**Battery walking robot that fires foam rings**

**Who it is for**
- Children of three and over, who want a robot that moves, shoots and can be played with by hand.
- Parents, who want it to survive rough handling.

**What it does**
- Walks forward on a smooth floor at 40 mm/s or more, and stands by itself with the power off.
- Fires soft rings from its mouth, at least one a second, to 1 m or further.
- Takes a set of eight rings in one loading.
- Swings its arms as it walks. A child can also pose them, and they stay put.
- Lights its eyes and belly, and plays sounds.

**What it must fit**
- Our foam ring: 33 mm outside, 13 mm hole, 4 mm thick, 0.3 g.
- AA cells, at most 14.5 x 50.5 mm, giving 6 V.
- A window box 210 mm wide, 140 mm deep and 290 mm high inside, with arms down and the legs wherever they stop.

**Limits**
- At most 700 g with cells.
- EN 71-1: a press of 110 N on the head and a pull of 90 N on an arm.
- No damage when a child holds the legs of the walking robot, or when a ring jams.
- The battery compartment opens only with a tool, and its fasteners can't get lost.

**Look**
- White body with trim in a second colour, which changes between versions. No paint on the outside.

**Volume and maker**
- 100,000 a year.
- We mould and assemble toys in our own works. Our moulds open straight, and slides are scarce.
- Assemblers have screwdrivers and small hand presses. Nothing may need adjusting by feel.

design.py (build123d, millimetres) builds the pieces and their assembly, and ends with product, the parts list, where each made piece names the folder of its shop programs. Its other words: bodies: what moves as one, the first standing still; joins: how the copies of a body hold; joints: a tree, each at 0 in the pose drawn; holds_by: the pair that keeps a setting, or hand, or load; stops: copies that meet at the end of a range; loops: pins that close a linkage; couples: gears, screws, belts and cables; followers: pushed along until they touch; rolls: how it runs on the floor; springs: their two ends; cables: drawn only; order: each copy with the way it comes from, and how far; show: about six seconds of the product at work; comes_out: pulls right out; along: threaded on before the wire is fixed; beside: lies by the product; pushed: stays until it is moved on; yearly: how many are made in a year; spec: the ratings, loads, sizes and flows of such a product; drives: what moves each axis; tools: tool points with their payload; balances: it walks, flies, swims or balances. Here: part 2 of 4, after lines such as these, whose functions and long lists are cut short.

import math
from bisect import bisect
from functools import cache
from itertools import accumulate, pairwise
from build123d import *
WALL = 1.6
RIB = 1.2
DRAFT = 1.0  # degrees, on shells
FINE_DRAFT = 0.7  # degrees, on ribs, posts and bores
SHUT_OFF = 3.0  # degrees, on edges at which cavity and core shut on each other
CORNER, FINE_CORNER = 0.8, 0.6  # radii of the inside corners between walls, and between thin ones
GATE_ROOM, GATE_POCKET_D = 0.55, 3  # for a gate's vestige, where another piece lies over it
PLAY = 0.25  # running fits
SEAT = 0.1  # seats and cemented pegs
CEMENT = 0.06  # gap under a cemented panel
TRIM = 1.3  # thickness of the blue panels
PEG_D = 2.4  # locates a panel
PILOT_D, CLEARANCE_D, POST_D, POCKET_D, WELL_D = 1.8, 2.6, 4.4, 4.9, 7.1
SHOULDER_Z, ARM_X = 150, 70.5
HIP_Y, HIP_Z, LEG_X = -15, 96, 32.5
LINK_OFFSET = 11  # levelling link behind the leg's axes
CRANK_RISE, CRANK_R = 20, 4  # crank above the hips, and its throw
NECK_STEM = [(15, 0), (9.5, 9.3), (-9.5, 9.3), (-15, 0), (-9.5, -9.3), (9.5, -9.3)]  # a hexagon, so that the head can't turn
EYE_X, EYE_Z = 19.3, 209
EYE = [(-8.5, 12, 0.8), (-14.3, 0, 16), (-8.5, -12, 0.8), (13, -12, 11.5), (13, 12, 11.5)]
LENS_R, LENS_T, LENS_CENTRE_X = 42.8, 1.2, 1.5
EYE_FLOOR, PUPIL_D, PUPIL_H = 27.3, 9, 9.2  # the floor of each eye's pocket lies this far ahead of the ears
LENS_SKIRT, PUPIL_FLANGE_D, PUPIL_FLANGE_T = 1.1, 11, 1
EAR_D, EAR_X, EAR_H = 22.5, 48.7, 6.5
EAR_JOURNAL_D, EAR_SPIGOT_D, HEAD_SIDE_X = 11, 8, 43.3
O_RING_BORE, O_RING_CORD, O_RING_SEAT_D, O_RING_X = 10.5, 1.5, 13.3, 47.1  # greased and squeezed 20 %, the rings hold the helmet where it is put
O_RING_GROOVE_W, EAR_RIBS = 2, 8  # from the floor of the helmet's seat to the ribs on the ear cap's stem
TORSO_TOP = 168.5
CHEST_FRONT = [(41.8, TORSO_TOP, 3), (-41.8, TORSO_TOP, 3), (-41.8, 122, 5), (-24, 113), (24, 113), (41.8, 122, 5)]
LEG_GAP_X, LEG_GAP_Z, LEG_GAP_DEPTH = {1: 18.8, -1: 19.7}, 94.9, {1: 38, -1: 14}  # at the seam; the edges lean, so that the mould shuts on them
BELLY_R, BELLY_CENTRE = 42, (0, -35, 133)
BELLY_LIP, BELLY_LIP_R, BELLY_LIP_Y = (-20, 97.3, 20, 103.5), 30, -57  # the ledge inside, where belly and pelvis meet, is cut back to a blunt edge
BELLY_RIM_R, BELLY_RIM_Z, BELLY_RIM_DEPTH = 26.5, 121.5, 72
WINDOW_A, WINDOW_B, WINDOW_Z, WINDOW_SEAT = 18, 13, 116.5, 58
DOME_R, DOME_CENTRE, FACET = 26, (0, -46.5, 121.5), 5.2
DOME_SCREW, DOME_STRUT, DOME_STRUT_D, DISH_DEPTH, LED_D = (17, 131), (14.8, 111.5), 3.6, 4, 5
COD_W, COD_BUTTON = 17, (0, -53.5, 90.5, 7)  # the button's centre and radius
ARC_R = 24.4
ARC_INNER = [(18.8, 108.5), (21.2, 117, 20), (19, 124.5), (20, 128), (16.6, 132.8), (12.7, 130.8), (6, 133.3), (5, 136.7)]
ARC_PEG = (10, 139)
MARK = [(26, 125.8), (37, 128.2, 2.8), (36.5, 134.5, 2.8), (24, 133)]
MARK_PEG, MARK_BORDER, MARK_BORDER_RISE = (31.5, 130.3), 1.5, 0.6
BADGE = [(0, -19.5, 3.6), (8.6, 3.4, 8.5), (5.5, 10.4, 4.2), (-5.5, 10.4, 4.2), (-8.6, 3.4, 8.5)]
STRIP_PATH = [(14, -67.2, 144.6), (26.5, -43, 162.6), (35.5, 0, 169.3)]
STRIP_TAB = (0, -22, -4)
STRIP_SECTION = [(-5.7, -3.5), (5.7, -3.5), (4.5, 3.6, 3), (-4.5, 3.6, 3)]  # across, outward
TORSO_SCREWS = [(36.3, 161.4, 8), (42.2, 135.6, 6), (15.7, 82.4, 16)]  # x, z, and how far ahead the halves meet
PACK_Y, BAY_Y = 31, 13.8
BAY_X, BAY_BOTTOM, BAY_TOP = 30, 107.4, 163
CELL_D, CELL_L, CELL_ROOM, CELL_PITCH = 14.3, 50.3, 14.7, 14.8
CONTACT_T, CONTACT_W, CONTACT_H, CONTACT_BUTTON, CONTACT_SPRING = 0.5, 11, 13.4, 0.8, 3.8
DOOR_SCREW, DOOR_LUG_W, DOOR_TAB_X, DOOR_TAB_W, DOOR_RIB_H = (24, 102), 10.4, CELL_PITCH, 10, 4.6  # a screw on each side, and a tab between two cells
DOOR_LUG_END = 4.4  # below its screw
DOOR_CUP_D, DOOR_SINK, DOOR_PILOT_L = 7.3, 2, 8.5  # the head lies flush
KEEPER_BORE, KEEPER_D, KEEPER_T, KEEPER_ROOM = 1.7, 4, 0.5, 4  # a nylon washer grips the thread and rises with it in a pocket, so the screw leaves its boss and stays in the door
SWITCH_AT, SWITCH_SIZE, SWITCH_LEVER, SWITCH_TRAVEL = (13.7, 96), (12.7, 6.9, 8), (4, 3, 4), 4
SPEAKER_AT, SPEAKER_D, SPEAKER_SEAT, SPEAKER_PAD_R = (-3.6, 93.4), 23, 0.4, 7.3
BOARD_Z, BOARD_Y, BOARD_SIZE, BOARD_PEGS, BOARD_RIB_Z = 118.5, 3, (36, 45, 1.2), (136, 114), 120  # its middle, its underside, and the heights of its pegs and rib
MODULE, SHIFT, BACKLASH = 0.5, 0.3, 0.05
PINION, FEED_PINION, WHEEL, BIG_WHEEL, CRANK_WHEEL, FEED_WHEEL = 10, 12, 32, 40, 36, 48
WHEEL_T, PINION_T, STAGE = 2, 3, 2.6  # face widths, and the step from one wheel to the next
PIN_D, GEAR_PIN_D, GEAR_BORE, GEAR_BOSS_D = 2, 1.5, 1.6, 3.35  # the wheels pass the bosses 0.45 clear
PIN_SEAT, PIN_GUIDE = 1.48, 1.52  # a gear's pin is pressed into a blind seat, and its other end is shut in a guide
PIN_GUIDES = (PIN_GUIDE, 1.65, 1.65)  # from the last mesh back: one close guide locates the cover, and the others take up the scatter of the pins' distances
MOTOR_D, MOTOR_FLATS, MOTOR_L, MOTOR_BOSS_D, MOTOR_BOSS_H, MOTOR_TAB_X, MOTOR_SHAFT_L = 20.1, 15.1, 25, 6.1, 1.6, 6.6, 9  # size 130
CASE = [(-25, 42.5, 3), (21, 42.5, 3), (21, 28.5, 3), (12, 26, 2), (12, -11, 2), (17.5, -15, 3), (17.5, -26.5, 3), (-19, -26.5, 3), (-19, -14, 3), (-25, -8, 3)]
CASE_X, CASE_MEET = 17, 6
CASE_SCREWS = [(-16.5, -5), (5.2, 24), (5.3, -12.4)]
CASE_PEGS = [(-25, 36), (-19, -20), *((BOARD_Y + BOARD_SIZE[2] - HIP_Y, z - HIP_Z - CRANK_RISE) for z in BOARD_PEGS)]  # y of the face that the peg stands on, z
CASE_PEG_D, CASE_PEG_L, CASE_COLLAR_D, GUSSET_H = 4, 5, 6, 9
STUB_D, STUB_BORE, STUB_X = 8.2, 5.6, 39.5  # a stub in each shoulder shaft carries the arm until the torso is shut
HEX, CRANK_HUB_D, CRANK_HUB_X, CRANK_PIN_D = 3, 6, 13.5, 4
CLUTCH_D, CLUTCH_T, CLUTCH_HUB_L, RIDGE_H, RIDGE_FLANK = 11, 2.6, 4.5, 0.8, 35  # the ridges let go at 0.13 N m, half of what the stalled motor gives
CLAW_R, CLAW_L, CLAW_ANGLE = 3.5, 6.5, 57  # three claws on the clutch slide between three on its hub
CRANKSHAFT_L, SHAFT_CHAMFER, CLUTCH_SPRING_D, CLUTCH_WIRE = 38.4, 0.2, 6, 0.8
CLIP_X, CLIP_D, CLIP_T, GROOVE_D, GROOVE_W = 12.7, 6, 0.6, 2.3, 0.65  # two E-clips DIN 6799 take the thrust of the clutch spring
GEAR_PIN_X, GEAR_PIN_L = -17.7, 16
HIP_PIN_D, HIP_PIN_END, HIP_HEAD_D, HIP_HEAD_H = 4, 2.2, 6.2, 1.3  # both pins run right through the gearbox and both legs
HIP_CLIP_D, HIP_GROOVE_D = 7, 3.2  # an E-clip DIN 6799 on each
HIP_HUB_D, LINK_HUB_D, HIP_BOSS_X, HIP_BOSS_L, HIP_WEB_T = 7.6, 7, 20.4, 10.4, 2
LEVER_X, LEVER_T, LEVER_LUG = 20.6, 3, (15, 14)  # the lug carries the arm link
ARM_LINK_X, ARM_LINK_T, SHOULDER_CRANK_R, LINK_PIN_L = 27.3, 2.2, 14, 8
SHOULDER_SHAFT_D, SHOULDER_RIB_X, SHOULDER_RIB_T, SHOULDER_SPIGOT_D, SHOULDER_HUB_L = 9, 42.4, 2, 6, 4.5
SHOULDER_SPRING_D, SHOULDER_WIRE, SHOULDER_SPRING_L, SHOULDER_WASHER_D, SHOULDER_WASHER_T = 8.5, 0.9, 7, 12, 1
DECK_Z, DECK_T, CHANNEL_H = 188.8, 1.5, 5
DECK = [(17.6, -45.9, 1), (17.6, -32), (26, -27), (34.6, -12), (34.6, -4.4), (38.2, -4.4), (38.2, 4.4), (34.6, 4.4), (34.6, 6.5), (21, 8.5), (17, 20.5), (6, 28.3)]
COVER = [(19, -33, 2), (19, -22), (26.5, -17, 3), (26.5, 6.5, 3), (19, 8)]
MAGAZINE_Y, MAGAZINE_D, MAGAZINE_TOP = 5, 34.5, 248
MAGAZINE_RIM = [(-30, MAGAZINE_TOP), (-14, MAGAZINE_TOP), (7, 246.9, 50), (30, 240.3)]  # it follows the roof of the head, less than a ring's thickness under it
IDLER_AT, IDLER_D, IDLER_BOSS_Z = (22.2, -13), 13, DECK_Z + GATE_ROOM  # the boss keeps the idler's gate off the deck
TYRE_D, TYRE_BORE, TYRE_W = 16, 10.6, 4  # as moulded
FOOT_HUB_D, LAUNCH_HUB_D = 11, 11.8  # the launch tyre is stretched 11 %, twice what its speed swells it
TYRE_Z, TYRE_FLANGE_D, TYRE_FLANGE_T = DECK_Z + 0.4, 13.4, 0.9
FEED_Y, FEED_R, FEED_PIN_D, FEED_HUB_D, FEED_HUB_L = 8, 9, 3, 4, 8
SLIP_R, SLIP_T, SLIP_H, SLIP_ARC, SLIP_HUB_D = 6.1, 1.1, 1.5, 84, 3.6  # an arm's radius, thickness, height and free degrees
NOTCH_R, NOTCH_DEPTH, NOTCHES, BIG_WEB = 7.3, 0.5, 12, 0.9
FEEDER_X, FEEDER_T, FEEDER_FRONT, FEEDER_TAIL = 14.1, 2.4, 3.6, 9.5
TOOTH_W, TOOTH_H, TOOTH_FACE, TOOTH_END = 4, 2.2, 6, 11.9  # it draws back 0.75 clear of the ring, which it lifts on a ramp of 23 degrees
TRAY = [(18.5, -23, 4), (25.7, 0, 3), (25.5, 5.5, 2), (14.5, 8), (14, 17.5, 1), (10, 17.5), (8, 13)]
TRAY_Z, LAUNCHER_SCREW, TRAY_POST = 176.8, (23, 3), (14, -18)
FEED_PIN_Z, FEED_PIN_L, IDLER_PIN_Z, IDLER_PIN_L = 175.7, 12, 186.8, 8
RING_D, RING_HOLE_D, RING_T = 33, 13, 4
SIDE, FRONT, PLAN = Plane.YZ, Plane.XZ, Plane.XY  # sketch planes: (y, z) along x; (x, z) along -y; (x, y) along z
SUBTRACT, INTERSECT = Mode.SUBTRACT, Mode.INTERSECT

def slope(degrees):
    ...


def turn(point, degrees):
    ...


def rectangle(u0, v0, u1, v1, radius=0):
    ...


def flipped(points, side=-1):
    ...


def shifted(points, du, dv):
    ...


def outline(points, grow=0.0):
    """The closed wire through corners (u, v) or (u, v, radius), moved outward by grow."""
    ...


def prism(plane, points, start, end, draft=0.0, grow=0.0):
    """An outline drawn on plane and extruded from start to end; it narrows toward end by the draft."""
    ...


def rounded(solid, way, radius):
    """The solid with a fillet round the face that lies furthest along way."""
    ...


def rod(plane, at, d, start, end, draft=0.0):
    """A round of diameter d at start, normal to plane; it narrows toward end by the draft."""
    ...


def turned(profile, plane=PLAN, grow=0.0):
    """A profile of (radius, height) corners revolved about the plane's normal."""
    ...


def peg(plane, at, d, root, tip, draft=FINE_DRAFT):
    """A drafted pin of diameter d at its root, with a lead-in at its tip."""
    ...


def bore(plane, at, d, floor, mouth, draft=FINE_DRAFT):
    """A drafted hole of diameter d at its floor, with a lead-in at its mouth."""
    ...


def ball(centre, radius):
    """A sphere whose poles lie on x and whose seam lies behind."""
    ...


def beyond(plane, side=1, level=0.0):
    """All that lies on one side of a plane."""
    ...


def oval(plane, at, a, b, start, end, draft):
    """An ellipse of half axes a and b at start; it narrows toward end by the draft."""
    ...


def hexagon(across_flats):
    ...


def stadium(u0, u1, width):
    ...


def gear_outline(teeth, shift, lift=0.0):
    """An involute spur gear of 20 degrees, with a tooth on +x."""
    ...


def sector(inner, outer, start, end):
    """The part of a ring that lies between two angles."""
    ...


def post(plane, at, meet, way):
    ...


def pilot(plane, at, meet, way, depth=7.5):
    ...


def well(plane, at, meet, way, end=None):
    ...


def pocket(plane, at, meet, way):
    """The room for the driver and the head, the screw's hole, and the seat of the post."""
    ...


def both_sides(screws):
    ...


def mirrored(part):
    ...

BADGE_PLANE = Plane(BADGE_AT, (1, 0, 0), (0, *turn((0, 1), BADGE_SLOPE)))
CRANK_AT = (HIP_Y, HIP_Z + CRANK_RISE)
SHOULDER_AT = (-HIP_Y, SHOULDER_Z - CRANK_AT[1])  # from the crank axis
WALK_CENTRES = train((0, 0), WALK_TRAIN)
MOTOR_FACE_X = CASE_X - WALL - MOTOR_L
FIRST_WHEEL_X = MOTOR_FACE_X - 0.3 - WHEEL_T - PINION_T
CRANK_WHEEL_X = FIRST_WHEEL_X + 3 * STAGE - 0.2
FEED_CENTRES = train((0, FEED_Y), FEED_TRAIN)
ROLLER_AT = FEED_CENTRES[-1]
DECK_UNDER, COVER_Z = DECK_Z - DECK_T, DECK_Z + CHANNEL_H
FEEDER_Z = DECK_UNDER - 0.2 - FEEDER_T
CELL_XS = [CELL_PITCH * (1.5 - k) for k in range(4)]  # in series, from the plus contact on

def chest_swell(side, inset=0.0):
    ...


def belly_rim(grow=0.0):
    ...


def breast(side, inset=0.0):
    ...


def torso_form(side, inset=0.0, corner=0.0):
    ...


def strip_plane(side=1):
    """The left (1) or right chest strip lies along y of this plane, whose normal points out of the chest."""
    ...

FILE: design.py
@cache
def make_ear_cap():
    """A hollow dome on a stem; the helmet turns on the stem, whose end is cemented into the head. Its ribs push the O-ring into the helmet and keep it there."""
    r, journal, shoulder = EAR_D / 2, EAR_JOURNAL_D / 2, HEAD_SIDE_X - EAR_X
    rib = prism(PLAN, rectangle(journal - 1, -RIB / 2, O_RING_SEAT_D / 2 - PLAY, RIB / 2), O_RING_X + O_RING_GROOVE_W / 2 - EAR_X, EAR_H - 2, -FINE_DRAFT)
    with BuildPart() as cap:
        add(turned([(0, 0), (r, 0), (r - 0.4, EAR_H - 2.2, 2.6), (5, EAR_H - 0.3, 14), (0, EAR_H)]))
        add(turned([(journal, 0), (r - 1.4, 0), (r - 1.8, EAR_H - 3.4, 1.2), (journal + 0.1, EAR_H - 2.1)]), mode=SUBTRACT)
        add(rod(PLAN, (0, 0), 2 * journal, 0, shoulder, FINE_DRAFT))
        add([rib.rotate(Axis.Z, 360 * k / EAR_RIBS) for k in range(EAR_RIBS)])
        add(peg(PLAN, (0, 0), EAR_SPIGOT_D, shoulder, shoulder - 2.5, 0))
        add(rod(PLAN, (0, 0), EAR_SPIGOT_D - 2.2, shoulder - 3, EAR_H - 1.8, FINE_DRAFT), mode=SUBTRACT)
    return cap.part


def lens_ball(radius):
    """The ball of the left eye's lens, from the middle of that eye."""
    return Solid.make_sphere(radius, Plane((LENS_CENTRE_X - EYE_X, 0, -EYE_FLOOR), (0, 0, -1), (0, 1, 0)))


def lens_room(grow=0.0):
    corners = [(x, y, max(radius, 2 * LENS_SKIRT)) for x, y, radius in EYE]
    return rounded(prism(PLAN, corners, 0, 18, FINE_DRAFT, grow - LENS_SKIRT - SEAT) & lens_ball(LENS_R - LENS_T + grow), (0, 0, 1), FINE_CORNER + grow)


@cache
def make_eye_reflector():
    """It lies loose on the pocket's floor, shut in by the lens, and holds the pupil by its flange."""
    r = PUPIL_D / 2 + SEAT
    rings = [(r, 0), (r + 0.1, 4.4, 0.4), (6, 4.4, 0.5), (6.5, 2.2), (7.4, 2.2), (7.7, 3.4, 0.4), (8.6, 3.4, 0.4), (9.3, 2), (9.8, 2), (9.8, 0)]
    with BuildPart() as reflector:
        add(lens_room(-SEAT))
        add(prism(PLAN, EYE, 2 * PUPIL_FLANGE_T + 0.1, 18, -FINE_DRAFT, -LENS_SKIRT - 1.7), mode=SUBTRACT)
        add(turned(rings))
        add([rod(PLAN, (0, 0), 2 * r, 0, 2.2), rod(PLAN, (0, 0), PUPIL_FLANGE_D + 2 * GATE_ROOM, 0, PUPIL_FLANGE_T + 0.05)], mode=SUBTRACT)
    return reflector.part


@cache
def make_eye_lens():
    """Its skirt stands on the floor of the face's pocket, and is cemented to the bare ABS there."""
    with BuildPart() as lens:
        add(rounded(prism(PLAN, EYE, 0, 18, FINE_DRAFT, -SEAT), (0, 0, -1), FINE_CORNER))
        add(lens_ball(LENS_R), mode=INTERSECT)
        add(lens_room(), mode=SUBTRACT)
    return lens.part


@cache
def make_pupil():
    r, hollow, flange = PUPIL_D / 2, LED_D / 2 + 0.15, PUPIL_FLANGE_D / 2
    with BuildPart() as pupil:
        add(turned([(hollow, 0), (flange, 0), (flange, PUPIL_FLANGE_T), (r, PUPIL_FLANGE_T), (r - 0.1, PUPIL_H, r - 0.4), (0, PUPIL_H), (0, PUPIL_H - 1.3), (hollow - 0.1, PUPIL_H - 1.3, hollow - 0.4)]))
    return pupil.part


# Launcher, whose feeder pushes the lowest ring between the roller and the idler

MOTOR_OUTLINE = [(-11, 0, 10), (-7.7, -MOTOR_FLATS / 2, 1), (7.7, -MOTOR_FLATS / 2, 1), (11, 0, 10), (7.7, MOTOR_FLATS / 2, 1), (-7.7, MOTOR_FLATS / 2, 1)]
FEED_LEVELS = [DECK_UNDER - 0.4 - k * STAGE for k in range(2)]  # the upper faces of the first two wheels
BIG_WHEEL_Z, BIG_WHEEL_T = TRAY_Z + DECK_T + 0.5, BIG_WEB + SLIP_H + SEAT
FEED_PINION_TOP = FEEDER_Z - 0.7  # the feeder passes over it
FEED_WHEEL_Z = FEED_PINION_TOP - 0.1 - WHEEL_T


def symmetric(points):
    return points + flipped(points)[::-1]


def launcher_screws():
    return [(side * LAUNCHER_SCREW[0], LAUNCHER_SCREW[1]) for side in (1, -1)]


@cache
def make_deck():
    r, tooth = MAGAZINE_D / 2, TOOTH_W / 2 + 0.15
    gear_tops = (FEED_PINION_TOP, *FEED_LEVELS[::-1])
    with BuildPart() as deck:
        with BuildSketch(PLAN.offset(DECK_UNDER)):
            add(Face(outline(symmetric(DECK))))
        extrude(amount=DECK_T)
        seat = [(r, IDLER_AT[1] + 8), (r, MAGAZINE_Y + r, r - 0.1), (-r, MAGAZINE_Y + r, r - 0.1), (-r, IDLER_AT[1] + 8)]
        funnel = prism(PLAN, seat, DECK_Z, COVER_Z, -8)  # wider at its top than the magazine, so that no ring hangs on it
        add(prism(PLAN, seat, DECK_Z, COVER_Z, DRAFT, RIB + 0.6) - funnel - prism(PLAN, rectangle(-30, -30, 30, seat[0][1] + 0.5), DECK_Z, COVER_Z))
        for side in (1, -1):
            add(prism(PLAN, flipped(rectangle(r, -31, r + RIB, IDLER_AT[1] - 8), side), DECK_Z, COVER_Z, FINE_DRAFT))  # exit guides
            add(prism(PLAN, flipped(rectangle(FEEDER_X + PLAY, -6.5, FEEDER_X + PLAY + RIB, 19.5), side), DECK_UNDER, FEEDER_Z + 0.2))  # the feeder's rails
        add([rod(PLAN, at, 5.3, DECK_Z, COVER_Z, DRAFT) for at in launcher_screws()])
        add([rod(PLAN, at, GEAR_BOSS_D, top + 0.2, DECK_UNDER, -FINE_DRAFT) for at, top in zip(FEED_CENTRES[1:4], gear_tops)])
        add(rod(PLAN, IDLER_AT, POST_D, DECK_UNDER - 2, IDLER_BOSS_Z))
        add(prism(PLAN, rectangle(-tooth, FEED_Y - FEED_R + TOOTH_FACE - 0.6, tooth, FEED_Y + FEED_R + TOOTH_END + 0.6), DECK_UNDER - 1, COVER_Z), mode=SUBTRACT)
        add([bore(PLAN, at, CLEARANCE_D - 0.1, DECK_UNDER, COVER_Z) for at in launcher_screws()], mode=SUBTRACT)
        add([bore(PLAN, at, d, FEED_PIN_Z + FEED_PIN_L + SEAT, top + 0.2, 0) for at, top, d in zip(FEED_CENTRES[1:4], gear_tops, PIN_GUIDES)], mode=SUBTRACT)
        add([bore(PLAN, IDLER_AT, PIN_SEAT, IDLER_PIN_Z, IDLER_BOSS_Z, 0), rod(PLAN, ROLLER_AT, TYRE_FLANGE_D + 1, DECK_UNDER, DECK_Z)], mode=SUBTRACT)
    return deck.part


def under_magazine_rim():
    return prism(SIDE, [*MAGAZINE_RIM, (30, COVER_Z - 1), (-30, COVER_Z - 1)], -30, 30)


@cache
def make_magazine():
    """The roof of the ring's channel, with the magazine tube and the motor's cradle."""
    top, cradle = COVER_Z + DECK_T, shifted(MOTOR_OUTLINE, *ROLLER_AT)
    throat = MAGAZINE_D + 2 * (MAGAZINE_TOP - COVER_Z) * slope(FINE_DRAFT)
    root = throat / 2 + 1.3
    tube = [(0, COVER_Z), (root + 1, COVER_Z), (root + 1, top), (root, top, CORNER), (MAGAZINE_D / 2 + 1.3, MAGAZINE_TOP), (0, MAGAZINE_TOP)]  # filleted onto a narrow flange
    with BuildPart() as magazine:
        with BuildSketch(PLAN.offset(COVER_Z)):
            add(Face(outline(symmetric(COVER))))
        extrude(amount=DECK_T)
        add(turned(tube, PLAN.shift_origin((0, MAGAZINE_Y, 0))) & under_magazine_rim())
        add(prism(PLAN, cradle, COVER_Z, top + 7, FINE_DRAFT, RIB + SEAT))
        add(rounded(prism(PLAN, cradle, top, top + 8, -FINE_DRAFT, 0.03), (0, 0, -1), FINE_CORNER), mode=SUBTRACT)
        add(rod(PLAN, (0, MAGAZINE_Y), throat, COVER_Z, MAGAZINE_TOP, FINE_DRAFT), mode=SUBTRACT)
        add(rod(PLAN, IDLER_AT, POST_D, top, top + RIB, DRAFT))
        add(bore(PLAN, IDLER_AT, PIN_GUIDE, IDLER_PIN_Z + IDLER_PIN_L + 0.3, COVER_Z), mode=SUBTRACT)
        for places, d in (([ROLLER_AT], MOTOR_BOSS_D + SEAT), (launcher_screws(), CLEARANCE_D)):
            with Locations(*[(*at, top) for at in places]):
                Hole(d / 2, DECK_T)
    return magazine.part


@cache
def make_gear_tray():
    floor, bearing = TRAY_Z + DECK_T, FEED_WHEEL_Z - FEED_HUB_L
    gear_undersides = (BIG_WHEEL_Z, *(level - WHEEL_T - PINION_T for level in FEED_LEVELS[::-1]))
    with BuildPart() as tray:
        add(prism(PLAN, symmetric(TRAY), TRAY_Z, floor, 2))
        add([rod(PLAN, at, POST_D, DECK_UNDER, floor, -DRAFT) for at in [*launcher_screws(), TRAY_POST]])
        add([prism(PLAN, flipped(rectangle(12.9, -5, 14.1, 16.3), side), floor, FEEDER_Z - 0.15, FINE_DRAFT) for side in (1, -1)])  # the feeder slides on these
        add([rod(PLAN, at, d, floor, under - 0.2, DRAFT) for at, under, d in zip(FEED_CENTRES[1:4], gear_undersides, (SLIP_HUB_D + 3, GEAR_BOSS_D + 0.2, GEAR_BOSS_D + 0.2))])
        add([rod(PLAN, at, POST_D, TRAY_Z, FEED_PIN_Z - RIB, DRAFT) for at in FEED_CENTRES[1:4]])
        add([rod(PLAN, FEED_CENTRES[0], FEED_HUB_D + 3, root, end, FINE_DRAFT) for root, end in ((floor, FEED_WHEEL_Z - 0.15), (TRAY_Z, bearing))])
        add(bore(PLAN, FEED_CENTRES[0], FEED_HUB_D + SEAT - 2 * FEED_HUB_L * slope(FINE_DRAFT), bearing, FEED_WHEEL_Z - 0.15), mode=SUBTRACT)  # tapered like the stub, for an even play
        add([bore(PLAN, at, PIN_SEAT, FEED_PIN_Z, under - 0.2, 0) for at, under in zip(FEED_CENTRES[1:4], gear_undersides)], mode=SUBTRACT)
        add([pilot(PLAN, at, DECK_UNDER, -1, 8) for at in [*launcher_screws(), TRAY_POST]], mode=SUBTRACT)
    return tray.part


@cache
def make_compound_gear():
    with BuildPart() as gear:
        extrude(gear_outline(WHEEL, -SHIFT), WHEEL_T, (0, 0, 1))
        extrude(gear_outline(PINION, SHIFT, WHEEL_T), PINION_T, (0, 0, 1))
        add(bore(PLAN, (0, 0), GEAR_BORE, WHEEL_T + PINION_T, 0, 0), mode=SUBTRACT)
    return gear.part


def slip_nose(angle, grow=0.0):
    """A wedge with flanks of 45 degrees at the end of a sprung arm; grown, it is the notch that the wedge lies in."""
    tip, root = NOTCH_R + NOTCH_DEPTH, SLIP_R + 0.3
    return Face(outline([turn(point, angle) for point in ((root, root - tip - 0.15), (tip, -0.15), (tip, 0.15), (root, tip - root + 0.15))], grow))


@cache
def make_large_feed_gear():
    """It turns on the feed pinion's hub, and drives the pinion by the notches of its recess."""
    with BuildPart() as gear:
        extrude(gear_outline(BIG_WHEEL, -SHIFT), BIG_WHEEL_T, (0, 0, 1))
        with BuildSketch(PLAN.offset(BIG_WEB)):
            Circle(NOTCH_R)
            add([slip_nose(360 * k / NOTCHES, 0.02) for k in range(NOTCHES)])
        extrude(amount=BIG_WHEEL_T, mode=SUBTRACT)
        add(rod(PLAN, (0, 0), SLIP_HUB_D + SEAT, 0, BIG_WEB), mode=SUBTRACT)
    return gear.part


@cache
def make_feed_pinion():
    """z counts from the underside of the large gear. The arms trail their noses, so that the load bends them inward."""
    web, inner, outer = BIG_WEB + 0.03, SLIP_R - SLIP_T / 2, SLIP_R + SLIP_T / 2
    with BuildPart() as pinion:
        with BuildSketch(PLAN.offset(web)):
            Circle(inner - RIB)
            for nose in (0, 120, 240):
                add([sector(inner, outer, nose - SLIP_ARC, nose + 14), sector(inner - 2, outer, nose - SLIP_ARC - 14, nose - SLIP_ARC), slip_nose(nose)])
        extrude(amount=SLIP_H)
        extrude(gear_outline(FEED_PINION, SHIFT, web + SLIP_H), FEED_PINION_TOP - BIG_WHEEL_Z - web - SLIP_H, (0, 0, 1))
        add(peg(PLAN, (0, 0), SLIP_HUB_D, web, 0, 0))
        add(rod(PLAN, (0, 0), GEAR_BORE, 0, FEED_PINION_TOP - BIG_WHEEL_Z), mode=SUBTRACT)
    return pinion.part


FEED_CRANK_TOP = FEEDER_Z + FEEDER_T - 0.1 - FEED_WHEEL_Z


@cache
def make_feed_wheel():
    with BuildPart() as wheel:
        extrude(gear_outline(FEED_WHEEL, -SHIFT), WHEEL_T, (0, 0, 1))
        add(peg(PLAN, (0, 0), FEED_HUB_D, 0, -FEED_HUB_L))
        add(peg(PLAN, (FEED_R, 0), FEED_PIN_D, WHEEL_T, FEED_CRANK_TOP))
        add(rod(PLAN, (0, 0), PILOT_D, -FEED_HUB_L, WHEEL_T, FINE_DRAFT), mode=SUBTRACT)
    return wheel.part


@cache
def make_feeder():
    """A yoke for the feed wheel's pin, with a ramped tooth that stands up through the deck."""
    deck = DECK_Z - FEEDER_Z
    with BuildPart() as feeder:
        with BuildSketch():
            add(Face(outline(symmetric([(FEEDER_X, -5, 0.5), (FEEDER_X, 3.1, 0.5), (TOOTH_W / 2, 3.1), (TOOTH_W / 2, FEEDER_TAIL)]) + [(1.8 - FEEDER_X, -5), (1.8 - FEEDER_X, -FEEDER_FRONT), (FEEDER_X - 1.8, -FEEDER_FRONT), (FEEDER_X - 1.8, -5)])))
            SlotCenterToCenter(2 * FEED_R + 0.4, FEED_PIN_D + PLAY, mode=SUBTRACT)
        extrude(amount=FEEDER_T)
        add(prism(PLAN, rectangle(-TOOTH_W / 2, TOOTH_FACE, TOOTH_W / 2, TOOTH_END), FEEDER_T, deck + TOOTH_H, FINE_DRAFT))
        add(prism(SIDE, [(TOOTH_FACE + 0.5, deck + TOOTH_H), (TOOTH_END + 0.1, deck - 0.1), (TOOTH_END + 0.1, deck + 3), (TOOTH_FACE + 0.5, deck + 3)], -3, 3), mode=SUBTRACT)
    return feeder.part


LAUNCH_PINION_L = TYRE_Z - FEED_LEVELS[0] + WHEEL_T + 0.3
LAUNCH_SHAFT_END = COVER_Z + DECK_T - MOTOR_SHAFT_L - TYRE_Z


@cache
def make_launch_roller():
    """The tyre's hub, with a flange under the tyre, in one with the pinion that drives the feeder. It is pressed on until the shaft meets the floor of its bore."""
    r, top, flange = LAUNCH_HUB_D / 2, TYRE_W + 0.1, TYRE_FLANGE_D / 2
    with BuildPart() as roller:
        add(turned([(0, -TYRE_FLANGE_T), (flange, -TYRE_FLANGE_T), (flange, 0), (r + 0.04, 0), (r, top - 0.8), (r - 0.55, top), (0, top)]))
        extrude(gear_outline(PINION, SHIFT), LAUNCH_PINION_L, (0, 0, -1))
        add(turned([(2.3, 0.8), (4.2, 0.8), (4.3, 5), (2.2, 5)]), mode=SUBTRACT)
        add(bore(PLAN, (0, 0), PIN_D - 0.06, LAUNCH_SHAFT_END, top, 0), mode=SUBTRACT)
    return roller.part


@cache
def make_idler():
    with BuildPart() as idler:
        add(rod(PLAN, (0, 0), IDLER_D, 0, TYRE_W, -FINE_DRAFT))
        add(turned([(2.2, 1.4), (IDLER_D / 2 - 1.4, 1.4), (IDLER_D / 2 - 1.3, 5), (2.1, 5)]), mode=SUBTRACT)
        Hole(GEAR_BORE / 2)
    return idler.part


@cache
def make_tyre():
    with BuildPart() as tyre:
        add(turned(rectangle(TYRE_BORE / 2, 0, TYRE_D / 2, TYRE_W, 0.5)))
    return tyre.part


@cache
def make_foam_ring():
    with BuildPart() as ring:
        with BuildSketch():
            Circle(RING_D / 2)
            Circle(RING_HOLE_D / 2, mode=SUBTRACT)
        extrude(amount=RING_T)
    return ring.part


# Torso

def torso_openings(side):
    """The neck hole, the gaps for the legs, and the shoulder bearings with their lead-ins."""
    gap, r = rectangle(LEG_GAP_X[side], 50, 80, LEG_GAP_Z), (SHOULDER_SHAFT_D + PLAY) / 2
    lead_in = shifted([(side * 0.2, r + 0.8), (-side * 1.6, r - 0.4), (-side * 1.6, 0.4 - r), (side * 0.2, -r - 0.8)], 0, SHOULDER_Z)
    spans = [(x_side * (SHOULDER_RIB_X - 1), x_side * 70) for x_side in (1, -1)]
    return [prism(PLAN, NECK_STEM, TORSO_TOP - 2.5, TORSO_TOP + 20, grow=0.15),
            *(prism(FRONT, flipped(gap, x_side), -side, side * LEG_GAP_DEPTH[side], SHUT_OFF, slope(SHUT_OFF)) for x_side in (1, -1)),
            *(rod(SIDE, (0, SHOULDER_Z), 2 * r, *span) + prism(SIDE, lead_in, *span) for span in spans)]


def torso_fittings(side):
    """The inner bearings of the shoulders, and the sockets that hold the gearbox; a gusset stands under each long one."""
    webs = [(SHOULDER_RIB_X, 8), (52, 8), (52, 8 - WALL), (SHOULDER_RIB_X + SHOULDER_RIB_T, 8 - WALL)]  # they tie the rib to the side wall
    rib = shifted(webs + [(x, -z) for x, z in webs[::-1]], 0, SHOULDER_Z)
    return [*(prism(FRONT, flipped(rib, x_side), -side, 40 * side, -FINE_DRAFT) for x_side in (1, -1)),
            *(rod(FRONT, at, CASE_PEG_D + 2.4, level, level + 30 * side, -FINE_DRAFT) for at, level in gearbox_sockets(side)),
            *(prism(FRONT, rectangle(-RIB / 2, z - GUSSET_H, RIB / 2, z), level + 1, level + 35, -FINE_DRAFT) for (_, z), level in gearbox_sockets(side) if side > 0)]


def gearbox_sockets(side):
    return [((0, CRANK_AT[1] + z), -CRANK_AT[0] - y + side * SEAT) for y, z in CASE_PEGS if y * side < 0]


def window(grow, start, end, draft):
    return oval(FRONT, (0, WINDOW_Z), WINDOW_A + grow, WINDOW_B + grow, start, end, draft)


def trim_pegs():
    """Where the pegs of the arc and the side marks pass the chest."""
    return [(side * x, z) for x, z in (ARC_PEG, MARK_PEG) for side in (1, -1)]


def trim_slots():
    """The tabs of the badge and the strips, which lie slanted to the chest, stand in these."""
    tabs = [BADGE_PLANE.origin, *(strip_plane(side).from_local_coords(STRIP_TAB) for side in (1, -1))]
    return [prism(FRONT, rectangle(tab.X - 1.2, tab.Z - 2.3, tab.X + 1.2, tab.Z + 2, 0.3), -tab.Y - 9, -tab.Y + 9, -SHUT_OFF) for tab in tabs]


def chest_room():
    """The room in the chest, round the collar of the window."""
    lip = rod(PLAN, (0, BELLY_LIP_Y + BELLY_LIP_R), 2 * BELLY_LIP_R, 90, 110) & prism(FRONT, rectangle(*BELLY_LIP), 60, 35, -DRAFT)
    room = (torso_form(1, WALL, CORNER) + lip - window(WALL, WINDOW_SEAT, 80, -DRAFT)).solid()
    return room.fillet(FINE_CORNER, room.faces().filter_by(GeomType.SPHERE).sort_by(SortBy.AREA)[-1].inner_wires()[0].edges())


@cache
def make_chest():
    screws = both_sides(TORSO_SCREWS)
    dome_posts = [((side * DOME_SCREW[0], DOME_SCREW[1]), WINDOW_SEAT - RIB) for side in (1, -1)]
    with BuildPart() as chest:
        add(torso_form(1))
        add(ball(COD_BUTTON[:3], COD_BUTTON[3]))
        add([chest_swell(1, -MARK_BORDER_RISE) & (prism(FRONT, mark, 50, 80, grow=MARK_BORDER) - prism(FRONT, mark, 50, 80, grow=0.25)) for mark in (MARK, flipped(MARK))])
        add(beyond(FRONT, -1), mode=SUBTRACT)
        add(chest_room().cut(*torso_fittings(1), *(post(FRONT, at, meet, 1) for at, meet in screws + dome_posts)), mode=SUBTRACT)
        add(torso_openings(1), mode=SUBTRACT)
        add([window(0, WINDOW_SEAT - 1, 85, -DRAFT), *trim_slots(), *(rod(FRONT, at, PEG_D + SEAT, 55, 85) for at in trim_pegs())], mode=SUBTRACT)
        add([pilot(FRONT, at, meet, 1, depth) for (at, meet), depth in zip(screws + dome_posts, (16, 16, 15, 15, 14, 14, 12, 12))], mode=SUBTRACT)
        add([rod(FRONT, at, CASE_PEG_D + SEAT, level - 1, floor, FINE_DRAFT) for (at, level), floor in zip(gearbox_sockets(1), (63.5, 57.5))], mode=SUBTRACT)
    return chest.part


def contact_places():
    """x, the end of the bay (1 top, -1 bottom) and the number of cells that each contact plate touches."""
    return [(-CELL_PITCH, 1, 2), (CELL_PITCH, 1, 2), (0, -1, 2), (-1.5 * CELL_PITCH, -1, 1), (1.5 * CELL_PITCH, -1, 1)]


def solder_tag_holes():
    return [prism(FRONT, rectangle(x - 1.6, BAY_BOTTOM, x + 1.6, BAY_BOTTOM + 1), -BAY_Y + 2, -BAY_Y - 1) for x, _, cells in contact_places() if cells == 1]


def bay(grow=0.0):
    return prism(FRONT, rectangle(-BAY_X, BAY_BOTTOM, BAY_X, BAY_TOP, 0.6), grow - BAY_Y, -PACK_Y - 1, -FINE_DRAFT, grow)


def cell_room():
    """The bay, with a ledge for the contacts at each end, three dividers, and a fillet round all of its floor."""
    ledges = [prism(FRONT, rectangle(-BAY_X - 1, end - 2.1, BAY_X + 1, end + 2.1), -BAY_Y + 1, -BAY_Y - 3) for end in (BAY_BOTTOM, BAY_TOP)]
    dividers = [prism(FRONT, rectangle(k * CELL_PITCH - 0.6, BAY_BOTTOM + 6, k * CELL_PITCH + 0.6, BAY_TOP - 6), -BAY_Y + 1, -BAY_Y - 3) for k in (-1, 0, 1)]
    return rounded(bay().cut(*ledges, *dividers), (0, -1, 0), CORNER)


def bay_walls():
    return prism(FRONT, rectangle(-BAY_X - RIB, BAY_BOTTOM - RIB, BAY_X + RIB, BAY_TOP + 2.5, 1), WALL - BAY_Y, -PACK_Y, -FINE_DRAFT)


def bay_coves():
    """The fillets on which the bay's walls stand inside the back: one along each side, and one along the bottom."""
    side_x, low = BAY_X + RIB, CHEST_FRONT[2][1] - 2
    room = (prism(FRONT, rectangle(BAY_X, low - 1, side_x + 5, BAY_TOP + 1), -BAY_Y, -PACK_Y) & chest_swell(-1, WALL)) - bay_walls()
    crease = room.edges().filter_by(GeomType.BSPLINE).filter_by_position(Axis.X, side_x, side_x + 0.5).sort_by(SortBy.LENGTH)[-1]
    side = prism(FRONT, rectangle(BAY_X + 0.5, low, side_x + 2, BAY_TOP), -BAY_Y - 2, -PACK_Y) - room.solid().fillet(CORNER, [crease])
    corner = PACK_Y - WALL + 0.05, BAY_BOTTOM - RIB - (PACK_Y - BAY_Y) * slope(FINE_DRAFT) + 0.05
    bottom = prism(SIDE, shifted([(1, 1), (-1, 1), (-1, 0), (0, 0, CORNER), (0, -1), (1, -1)], *corner), 1 - BAY_X, BAY_X - 1)
    return [side, side.mirror(Plane.YZ), bottom]


def door_screws():
    return flipped([DOOR_SCREW]) + [DOOR_SCREW]


def door_lugs(grow=0.0):
    """Grown, they are their seats in the back, which leave room at the end for the door's gate and a finger nail."""
    end = DOOR_LUG_END + (GATE_ROOM if grow else 0)
    return [prism(FRONT, rectangle(x - DOOR_LUG_W / 2, z - end, x + DOOR_LUG_W / 2, BAY_BOTTOM + 4, 2), WALL - PACK_Y, -PACK_Y - (1 if grow else 0), grow=grow) for x, z in door_screws()]

def keeper_wells(floor):
    """The walls round the pockets of the door screws' washers, joined to the bay."""
    r, top = WELL_D / 2, BAY_BOTTOM - 0.5
    return [prism(FRONT, [(x - r, top), (x - r, z - r, r - 0.2), (x + r, z - r, r - 0.2), (x + r, top)], floor + WALL, WALL - PACK_Y - 1, -FINE_DRAFT) for x, z in door_screws()]


def door_tab_channels():
    """The ways of the blades that form the catches for the door's tabs; they lean where they shut on the bay's steel."""
    half, start, end = DOOR_TAB_W / 2 + 0.3, WALL - PACK_Y, -BAY_Y + 3
    under_roof = prism(FRONT, rectangle(-BAY_X, BAY_BOTTOM, BAY_X, BAY_TOP + 1.25), start, end, -FINE_DRAFT)
    return [prism(FRONT, rectangle(side * DOOR_TAB_X - half, BAY_TOP - 0.1, side * DOOR_TAB_X + half, BAY_TOP + 2), start, end, -SHUT_OFF) & under_roof for side in (1, -1)]


@cache
def make_back():
    screws = both_sides(TORSO_SCREWS)
    inner, (switch_x, switch_z), (switch_l, switch_w, _) = WALL - PACK_Y, SWITCH_AT, SWITCH_SIZE
    switch = rectangle(switch_x - switch_w / 2, switch_z - switch_l / 2, switch_x + switch_w / 2, switch_z + switch_l / 2)
    seat = inner + DOOR_SINK
    floor = seat + KEEPER_ROOM
    door_seat = rectangle(DOOR_SCREW[0] - DOOR_LUG_W / 2 - 0.8, 95, BAY_X + 1, BAY_BOTTOM - 0.5)
    fittings = [bay_walls(), *bay_coves(), *torso_fittings(-1), *(well(FRONT, at, meet, 1) for at, meet in screws),
                *keeper_wells(floor), *(rod(FRONT, at, POST_D + 0.2, floor + DOOR_PILOT_L + WALL, inner - 1, -FINE_DRAFT) for at in door_screws()),
                *(rod(FRONT, at, DOOR_CUP_D + 2.7, seat + WALL, inner - 1, -FINE_DRAFT) for at in door_screws()),
                *(prism(FRONT, flipped(door_seat, side), inner + 1.3, inner - 1) for side in (1, -1)),
                prism(FRONT, switch, inner - 1, inner + 3, DRAFT, WALL) - prism(FRONT, switch, inner - 2, inner + 4, -FINE_DRAFT, 0.02)]
    door_rests = [prism(FRONT, rectangle(side * BAY_X - 1.5, end - 2, side * BAY_X + 1.5, end + 2), inner, -BAY_Y + 1, -FINE_DRAFT) for side in (1, -1) for end in (BAY_BOTTOM, BAY_TOP)]
    with BuildPart() as back:
        add(torso_form(-1))
        add(beyond(FRONT), mode=SUBTRACT)
        add(torso_form(-1, WALL, CORNER).cut(*fittings), mode=SUBTRACT)
        add([well(FRONT, at, meet, 1, 0) for at, meet in screws])
        add(torso_openings(-1), mode=SUBTRACT)
        add(cell_room().cut(*door_rests), mode=SUBTRACT)
        add([*door_lugs(0.2), *(rod(FRONT, at, DOOR_CUP_D + 0.3, inner - 0.5, seat, DRAFT) for at in door_screws()), *door_tab_channels()], mode=SUBTRACT)
        add([cut for at in door_screws() for cut in (bore(FRONT, at, KEEPER_D + 0.3, floor, seat), pilot(FRONT, at, floor, 1, DOOR_PILOT_L))], mode=SUBTRACT)
        for x, end, cells in contact_places():
            wall, half = BAY_TOP if end > 0 else BAY_BOTTOM, (CONTACT_W + (cells - 1) * CELL_PITCH) / 2 - 0.02
            add(prism(FRONT, rectangle(x - half, wall, x + half, wall - end * (CONTACT_T + 0.05)), -BAY_Y, -BAY_Y - 3.5), mode=SUBTRACT)
        add(solder_tag_holes(), mode=SUBTRACT)
        add([cut for at, meet in screws for cut in pocket(FRONT, at, meet, 1)], mode=SUBTRACT)
        add(rod(FRONT, SPEAKER_AT, SPEAKER_D + 2 * SEAT, inner - SPEAKER_SEAT, inner + 0.1), mode=SUBTRACT)
        add([rod(FRONT, at, CASE_PEG_D + SEAT, level + 1, WALL - BAY_Y, FINE_DRAFT) for at, level in gearbox_sockets(-1)], mode=SUBTRACT)
        with BuildSketch(FRONT.offset(inner)):
            with Locations(SWITCH_AT):
                Rectangle(SWITCH_LEVER[1] + 1, SWITCH_LEVER[0] + SWITCH_TRAVEL + 1)
            for row in range(-2, 3):  # the speaker's slots
                with Locations((SPEAKER_AT[0], SPEAKER_AT[1] + 3.2 * row)):
                    SlotOverall(2 * math.sqrt((SPEAKER_D / 2 - 2.6) ** 2 - (3.2 * row) ** 2), 1.7)
        extrude(amount=-WALL - 1, mode=SUBTRACT)
    return back.part


@cache
def make_battery_door():
    inner = WALL - PACK_Y
    tabs = [(side * DOOR_TAB_X - DOOR_TAB_W / 2, side * DOOR_TAB_X + DOOR_TAB_W / 2) for side in (1, -1)]
    with BuildPart() as door:
        add(prism(FRONT, rectangle(-BAY_X, BAY_BOTTOM, BAY_X, BAY_TOP - 0.2, 0.6), inner, -PACK_Y, grow=-0.05))
        add(door_lugs())
        add([prism(FRONT, rectangle(start, BAY_TOP - 0.5, end, BAY_TOP + 1.05), inner + 0.1, inner + 1.3) for start, end in tabs])
        add([prism(FRONT, rectangle(start, BAY_TOP - 3, end, BAY_TOP - 0.3), inner - 0.5, inner + 1.3) for start, end in tabs])
        add([prism(FRONT, rectangle(x - RIB, BAY_BOTTOM + 1.5, x + RIB, BAY_TOP - 2.5), inner - 0.5, -BAY_Y - CELL_ROOM, DRAFT) for x in CELL_XS])  # these hold the cells
        add([prism(FRONT, rectangle(k * CELL_PITCH - 0.6, BAY_BOTTOM + 3, k * CELL_PITCH + 0.6, BAY_TOP - 2.5), inner - 0.5, inner + DOOR_RIB_H, FINE_DRAFT) for k in (-1, 0, 1)])  # these, between the cells, stiffen it
        for at in door_screws():
            add(rod(FRONT, at, DOOR_CUP_D, inner, inner + DOOR_SINK, DRAFT))
            add([rod(FRONT, at, CLEARANCE_D, 0, -40), rod(FRONT, at, POCKET_D, DOOR_SINK - PACK_Y, -40, -DRAFT)], mode=SUBTRACT)
    return door.part


@cache
def make_left_strip():
    plane, path = strip_plane(), Edge.make_three_point_arc(*STRIP_PATH)
    half = (path @ 1 - path @ 0).length / 2
    bend = Axis((0, 0, -path.radius), (1, 0, 0))
    bar = lambda points, grow: Solid.revolve(Face(FRONT * outline(points, grow)).rotate(bend, -40), 80, bend)
    with BuildPart() as strip:
        add(bar(STRIP_SECTION, 0))
        add(prism(SIDE, [(-half - 1, -30), (half - 3 + 36 * slope(SHUT_OFF), -30), (half - 3, 6), (0.5 - half, 6)], -10, 10), mode=INTERSECT)
        add(bar([(-6.1, -6), (6.1, -6), *STRIP_SECTION[2:]], -WALL) & prism(SIDE, [(2, -30), (half - 3.4, -30), (half - 4.4, 6), (3, 6)], -10, 10), mode=SUBTRACT)
        add(plane.to_local_coords(breast(1, -CEMENT)), mode=SUBTRACT)
        add(rod(PLAN, STRIP_TAB[:2], 1.8, STRIP_TAB[2] + 2.4, STRIP_TAB[2] - 1.2))
    return strip.part


@cache
def make_right_strip():
    return mirrored(make_left_strip())


@cache
def make_badge():
    with BuildPart() as badge:
        add(Solid.make_loft([PLAN.offset(z) * outline(BADGE, grow) for z, grow in ((0, 0), (1, -0.4), (1.9, -1.4), (2.5, -3))]))
        add(rod(PLAN, (0, 0), 2, 0, -1.4))
    return badge.part


@cache
def make_belly_arc():
    low = ARC_INNER[0][1]
    with BuildPart() as arc:
        add(rod(FRONT, (0, BELLY_RIM_Z), 2 * ARC_R + 0.6, 55, 85, DRAFT))
        add(prism(FRONT, [(30, low), *symmetric(ARC_INNER), (-30, low), (-30, 80), (30, 80)], 55, 85, -DRAFT, -0.3), mode=SUBTRACT)
        add(ball(BELLY_CENTRE, BELLY_R + CEMENT), mode=SUBTRACT)
        add([rod(FRONT, (side * ARC_PEG[0], ARC_PEG[1]), PEG_D, 78, 73.5) for side in (1, -1)])
        add(ball(BELLY_CENTRE, BELLY_R + TRIM), mode=INTERSECT)
    return arc.part


@cache
def make_left_side_panel():
    with BuildPart() as mark:
        add(prism(FRONT, MARK, 52, 80, DRAFT, 0.2))
        add([chest_swell(1, -CEMENT), belly_rim(SEAT)], mode=SUBTRACT)
        add(rod(FRONT, MARK_PEG, PEG_D, 66, 60.5))
        add(chest_swell(1, -TRIM), mode=INTERSECT)
    return mark.part


@cache
def make_right_side_panel():
    return mirrored(make_left_side_panel())


@cache
def make_dome():
    """A ball cut in six-sided facets, on a skirt and a flange."""
    facets = [(FACET * (i + j % 2 / 2), FACET * j * math.sqrt(3) / 2) for i in range(-4, 5) for j in range(-3, 4)]
    centre = Vector(DOME_CENTRE)
    with BuildPart() as dome:
        add(window(-0.05, WINDOW_SEAT, 80, DRAFT))
        for x, z in facets:
            if math.hypot(x / (WINDOW_A + 2), z / (WINDOW_B + 2)) < 1:
                z += WINDOW_Z - centre.Z
                normal = Vector(x, -math.sqrt(DOME_R**2 - x * x - z * z), z).normalized()
                split(bisect_by=Plane(centre + normal * DOME_R, z_dir=normal), keep=Keep.BOTTOM)
        add(window(RIB, WINDOW_SEAT - RIB, WINDOW_SEAT, DRAFT))
        add(rounded(ball(DOME_CENTRE, DOME_R - 1.4) & window(-1.4, WINDOW_SEAT - 2, 80, DRAFT), (0, -1, 0), CORNER), mode=SUBTRACT)
    return dome.part


def dish(grow):
    face = WINDOW_SEAT - RIB
    rims = ((face, WINDOW_A - 2, WINDOW_B - 2), (face - DISH_DEPTH - grow * 0.6, 5.1, 5))
    return Solid.make_loft([FRONT.offset(w) * Pos(0, WINDOW_Z) * Wire([Edge.make_ellipse(a + grow, b + grow)]) for w, a, b in rims], ruled=True)


@cache
def make_dome_reflector():
    """A dish for the lamp; its two ears hold the dome in the window, and two struts take a push on the dome to the gearbox."""
    face = WINDOW_SEAT - RIB
    x, z = DOME_SCREW
    case_front = -HIP_Y - CASE[0][0] - (DOME_STRUT[0] - DOME_STRUT_D / 2) * slope(DRAFT)
    with BuildPart() as reflector:
        add(prism(FRONT, symmetric([(13, WINDOW_Z - 14.5, 12), (20.5, WINDOW_Z - 3, 8), (x + 3, z + 3, 2.8)]), face, face - WALL))
        add(dish(2))
        add([rod(FRONT, (side * DOME_STRUT[0], DOME_STRUT[1]), DOME_STRUT_D, face - 1, case_front + SEAT, FINE_DRAFT) for side in (1, -1)])
        add(dish(0), mode=SUBTRACT)
        add([rod(FRONT, (0, WINDOW_Z), LED_D + SEAT, 40, 60), *(rod(FRONT, (side * x, z), CLEARANCE_D, 40, 60) for side in (1, -1))], mode=SUBTRACT)
    return reflector.part


@cache
def make_board():
    with BuildPart() as board:
        with BuildSketch():
            RectangleRounded(*BOARD_SIZE[:2], 1.5)
            with Locations(*[(0, z - BOARD_Z) for z in BOARD_PEGS]):
                Circle(CASE_PEG_D / 2 + SEAT, mode=SUBTRACT)
        extrude(amount=BOARD_SIZE[2])
    return board.part


# Walking drive, in which three compound gears and a slipping clutch turn two cranks, half a turn apart

def gearbox_half(side):
    floor, motor = CASE_X - WALL, shifted(MOTOR_OUTLINE, *WALK_CENTRES[-1])
    gears = [(at, FIRST_WHEEL_X + k * STAGE) for k, at in enumerate(WALK_CENTRES[3:0:-1])]
    pivots = [(0, -CRANK_RISE), (LINK_OFFSET, -CRANK_RISE)]
    rear, board, board_pegs = CASE[3][0] - 1, BOARD_Y - HIP_Y, [z for y, z in CASE_PEGS if y > 0]
    board_rib = BOARD_RIB_Z - CRANK_AT[1]
    with BuildPart() as half:
        add(rounded(prism(SIDE, CASE, 0, side * CASE_X, DRAFT), (side, 0, 0), WALL))
        add(rounded(prism(SIDE, CASE, 0, side * floor, DRAFT, -WALL), (side, 0, 0), CORNER), mode=SUBTRACT)
        add([rod(FRONT, (0, z), CASE_PEG_D, -y + math.copysign(1.4, y), -y - math.copysign(CASE_PEG_L, y), 2) & beyond(SIDE, side) for y, z in CASE_PEGS])
        add([rod(FRONT, (0, z), CASE_COLLAR_D, -rear, -board) & beyond(SIDE, side) for z in board_pegs])  # the board lies on these collars, and on the rib between them
        add(prism(SIDE, rectangle(rear, board_rib - 0.8, board, board_rib + 0.8), 0, side * floor, FINE_DRAFT))
        add(peg(SIDE, SHOULDER_AT, STUB_D, side * CASE_X, side * STUB_X))
        add(rod(SIDE, SHOULDER_AT, STUB_BORE, side * floor, side * (STUB_X - WALL), FINE_DRAFT), mode=SUBTRACT)
        add([rod(SIDE, at, HIP_HUB_D, side * floor, side * end, DRAFT) for at in pivots for end in (HIP_BOSS_X, HIP_BOSS_X - HIP_BOSS_L)])
        add(rod(SIDE, (0, 0), CRANK_HUB_D + 3, side * floor, side * (CRANK_HUB_X + 0.3)))
        if side > 0:
            add([rod(SIDE, at, GEAR_BOSS_D, x + WHEEL_T + PINION_T + 0.2, x + WHEEL_T + PINION_T + 1.5) for at, x in gears])
            add([rod(SIDE, at, POST_D - 0.3, x + WHEEL_T + PINION_T + 1.5, floor, -FINE_DRAFT) for at, x in gears])
            add([rod(SIDE, at, POST_D, CASE_MEET, floor, -FINE_DRAFT) for at in CASE_SCREWS])
            add(rod(SIDE, (-7.8, 0), 3.2, CRANK_WHEEL_X + PINION_T + 0.2, floor, -FINE_DRAFT))  # keeps the crank wheel in mesh when the clutch slips
            add(prism(SIDE, motor, floor, floor - 3, grow=RIB + 0.4) - prism(SIDE, motor, floor, floor - 3, grow=SEAT))
            add([pilot(SIDE, at, CASE_MEET, 1, 9) for at in CASE_SCREWS], mode=SUBTRACT)
            add([bore(SIDE, at, d, GEAR_PIN_X + GEAR_PIN_L + 0.3, x + WHEEL_T + PINION_T + 0.2, 0) for (at, x), d in zip(gears, PIN_GUIDES[::-1])], mode=SUBTRACT)
            add([rod(SIDE, at, PIN_D + 0.1, GEAR_PIN_X + GEAR_PIN_L + 1.6, CASE_X, -FINE_DRAFT) for at, _ in gears], mode=SUBTRACT)
            add(prism(SIDE, shifted(stadium(1.5 - MOTOR_TAB_X, MOTOR_TAB_X - 1.5, MOTOR_BOSS_D + 0.3), *WALK_CENTRES[-1]), floor, CASE_X), mode=SUBTRACT)  # the motor's tags
        else:
            cradle = prism(SIDE, motor, -floor, MOTOR_FACE_X + 4, FINE_DRAFT, RIB + 0.3).cut(
                prism(SIDE, motor, MOTOR_FACE_X, 0, -FINE_DRAFT, 0.05), prism(SIDE, motor, -floor, 0, -FINE_DRAFT, -1.2), rod(SIDE, WALK_CENTRES[3], 18, -floor, 0, -FINE_DRAFT))
            add(cradle)
            add([rod(SIDE, at, GEAR_BOSS_D, x - 0.2, -floor, -FINE_DRAFT) for at, x in gears])
            add([rod(SIDE, at, POST_D, -CASE_X, GEAR_PIN_X - RIB, DRAFT) for at, _ in gears])
            add([well(SIDE, at, CASE_MEET, 1, -floor) for at in CASE_SCREWS])
            add([cut for at in CASE_SCREWS for cut in pocket(SIDE, at, CASE_MEET, 1)], mode=SUBTRACT)
            add([bore(SIDE, at, PIN_SEAT, GEAR_PIN_X, x - 0.2, 0) for at, x in gears] + [rod(SIDE, WALK_CENTRES[-1], 3, -CASE_X, -floor)], mode=SUBTRACT)
        add(rod(SIDE, (0, 0), CRANK_HUB_D + 0.1, -30, 30), mode=SUBTRACT)
        for mouth in (HIP_BOSS_X, HIP_BOSS_X - HIP_BOSS_L):
            add([bore(SIDE, at, HIP_PIN_D + 0.06, side * (CASE_X - WALL / 2), side * mouth) for at in pivots], mode=SUBTRACT)
    return half.part


@cache
def make_left_gearbox_half():
    return gearbox_half(1)


@cache
def make_right_gearbox_half():
    return gearbox_half(-1)


@cache
def make_motor_pinion():
    with BuildPart() as pinion:
        extrude(gear_outline(PINION, SHIFT), PINION_T + 0.6, (0, 0, 1))
        add(bore(PLAN, (0, 0), PIN_D - 0.06, 0, PINION_T + 0.6, 0), mode=SUBTRACT)
    return pinion.part


def clutch_teeth(level, grow=0.0):
    """Six ridges, up which the clutch rides when it slips."""
    foot = 0.2 + (RIDGE_H + 0.1) / slope(RIDGE_FLANK)
    ridge = [(-foot, level - 0.1), (foot, level - 0.1), (0.2, level + RIDGE_H), (-0.2, level + RIDGE_H)]
    return [prism(SIDE, ridge, 3 - grow, CLUTCH_D / 2 - 0.2 + 30 * grow, grow=grow).rotate(Axis.Z, 60 * k) for k in range(6)]


def claws(start, end):
    """Three claws round the clutch spring, whose flanks carry the torque far enough out to slide under it."""
    half, inner, outer = CLAW_ANGLE / 2, CLAW_R, CLUTCH_D / 2
    less = (end - start) * slope(FINE_DRAFT)
    ends = [Pos(Z=z) * sector(inner + k, outer - k, math.degrees(k / inner) - half, half - math.degrees(k / inner)).outer_wire() for z, k in ((start, 0), (end, less))]
    return [Solid.make_loft(ends, ruled=True).rotate(Axis.Z, 120 * k + 30) for k in range(3)]


LOOSE_BORE = round(2 * HEX / math.sqrt(3) + 0.06, 2)  # it turns on the corners of the hexagon


@cache
def make_crank_wheel():
    """It is loose on the crankshaft, and drives it through the clutch."""
    with BuildPart() as wheel:
        extrude(gear_outline(CRANK_WHEEL, -SHIFT), PINION_T, (0, 0, 1))
        add(rod(PLAN, (0, 0), LOOSE_BORE + 1.8, 0, -CLIP_X - CRANK_WHEEL_X, FINE_DRAFT))
        add(clutch_teeth(PINION_T))
        add(bore(PLAN, (0, 0), LOOSE_BORE, -CLIP_X - CRANK_WHEEL_X, PINION_T, 0), mode=SUBTRACT)
    return wheel.part


def hexagon_lead_in(mouth, way):
    return rod(PLAN, (0, 0), LOOSE_BORE + 0.3, mouth, mouth - way, 30)


@cache
def make_clutch():
    """It is loose on the crankshaft too, and drives the hub by its claws."""
    with BuildPart() as clutch:
        add(rod(PLAN, (0, 0), CLUTCH_D, 0, CLUTCH_T))
        add(claws(CLUTCH_T, CLUTCH_T + CLAW_L))
        add(clutch_teeth(0, 0.02), mode=SUBTRACT)
        add(bore(PLAN, (0, 0), LOOSE_BORE + SEAT, CLUTCH_T, 0, 0), mode=SUBTRACT)
    return clutch.part


@cache
def make_clutch_hub():
    """It is keyed on the hexagon, and lies still against the clip."""
    with BuildPart() as hub:
        add(rod(PLAN, (0, 0), CLUTCH_D, 0, WALL))
        add(rod(PLAN, (0, 0), 2 * CLAW_R + 0.4, WALL, CLUTCH_HUB_L, FINE_DRAFT))
        add(claws(WALL, CLUTCH_HUB_L + CLAW_L))
        add([prism(PLAN, hexagon(HEX + 0.06), 0, CLUTCH_HUB_L), hexagon_lead_in(CLUTCH_HUB_L, 1)], mode=SUBTRACT)
    return hub.part


CLUTCH_SPRING_X = CRANK_WHEEL_X + PINION_T + CLUTCH_T
CLUTCH_SPRING_L = CLIP_X - CLUTCH_HUB_L - CLUTCH_SPRING_X


def coil(d, wire, length):
    """The room that a compression spring takes when fitted."""
    with BuildPart() as spring:
        with BuildSketch():
            Circle(d / 2)
            Circle(d / 2 - wire, mode=SUBTRACT)
        extrude(amount=length)
    return spring.part


@cache
def make_clutch_spring():
    return coil(CLUTCH_SPRING_D, CLUTCH_WIRE, CLUTCH_SPRING_L)


@cache
def make_shoulder_spring():
    return coil(SHOULDER_SPRING_D, SHOULDER_WIRE, SHOULDER_SPRING_L)


@cache
def make_crankshaft():
    end, end_r = CRANKSHAFT_L / 2, HEX / 2 - SHAFT_CHAMFER
    with BuildPart() as shaft:
        with BuildSketch():
            RegularPolygon(HEX / 2, 6, major_radius=False)
        extrude(amount=CRANKSHAFT_L / 2, both=True)
        for plane in (PLAN, Plane((0, 0, 0), (1, 0, 0), (0, 0, -1))):
            add(turned(rectangle(GROOVE_D / 2, CLIP_X + CLIP_T - GROOVE_W, HEX, CLIP_X + CLIP_T), plane), mode=SUBTRACT)
            add(turned([(end_r, end), (end_r + 1, end), (end_r + 1, end - 1)], plane), mode=SUBTRACT)
    return shaft.part


@cache
def make_crank():
    """It is pressed on until the shaft meets the floor of its hexagon; the nests of the press hold the two pins half a turn apart."""
    face, end = LEVER_X - 0.3 - CASE_X - PLAY, CRANK_HUB_X - CASE_X - PLAY
    with BuildPart() as crank:
        add(rod(PLAN, (0, 0), 2 * CRANK_R + 5, 0, face))
        add(peg(PLAN, (0, 0), CRANK_HUB_D, 0, end, 0))
        add(peg(PLAN, (CRANK_R, 0), CRANK_PIN_D, face, face + LEVER_T + 0.6))
        add([prism(PLAN, hexagon(HEX - 0.06), end, CRANKSHAFT_L / 2 - CASE_X - PLAY), hexagon_lead_in(end, -1)], mode=SUBTRACT)
    return crank.part


@cache
def make_hip_pin():
    """z counts from its head. It slips in; the head and the clip leave each leg 0.4 of float."""
    r, groove, tip = HIP_PIN_D / 2, -2 * LEG_X - CLIP_T, -2 * LEG_X - HIP_PIN_END
    with BuildPart() as pin:
        add(turned([(0, tip), (r - 0.3, tip), (r, tip + 0.5), (r, 0), (HIP_HEAD_D / 2, 0), (HIP_HEAD_D / 2, HIP_HEAD_H, 0.4), (0, HIP_HEAD_H)]))
        add(turned(rectangle(HIP_GROOVE_D / 2, groove, HIP_PIN_D, groove + GROOVE_W)), mode=SUBTRACT)
    return pin.part


def link_pins(side):
    """Where the arm link's two pins stand, as (y, z), and the angle of the shoulder crank."""
    lug = turn(LEVER_LUG, leg_swing(side))
    lower = Vector(HIP_Y + lug[0], HIP_Z + lug[1] - SHOULDER_Z)
    between = math.degrees(math.acos((lower.length**2 + SHOULDER_CRANK_R**2 - ARM_LINK_L**2) / (2 * lower.length * SHOULDER_CRANK_R)))
    angle = math.degrees(math.atan2(lower.Y, lower.X)) - between
    upper = turn((SHOULDER_CRANK_R, 0), angle)
    return (lower.X, lower.Y + SHOULDER_Z), (upper[0], upper[1] + SHOULDER_Z), angle


ARM_LINK_L = round(math.hypot(HIP_Y + LEVER_LUG[0] + SHOULDER_CRANK_R, SHOULDER_Z - HIP_Z - LEVER_LUG[1]), 1)


@cache
def make_arm_link():
    with BuildPart() as link:
        with BuildSketch():
            SlotCenterPoint((ARM_LINK_L / 2, 0), (0, 0), 5.4)
            with Locations((0, 0), (ARM_LINK_L, 0)):
                Circle((PIN_D + 0.3) / 2, mode=SUBTRACT)
        extrude(amount=ARM_LINK_T)
    return link.part
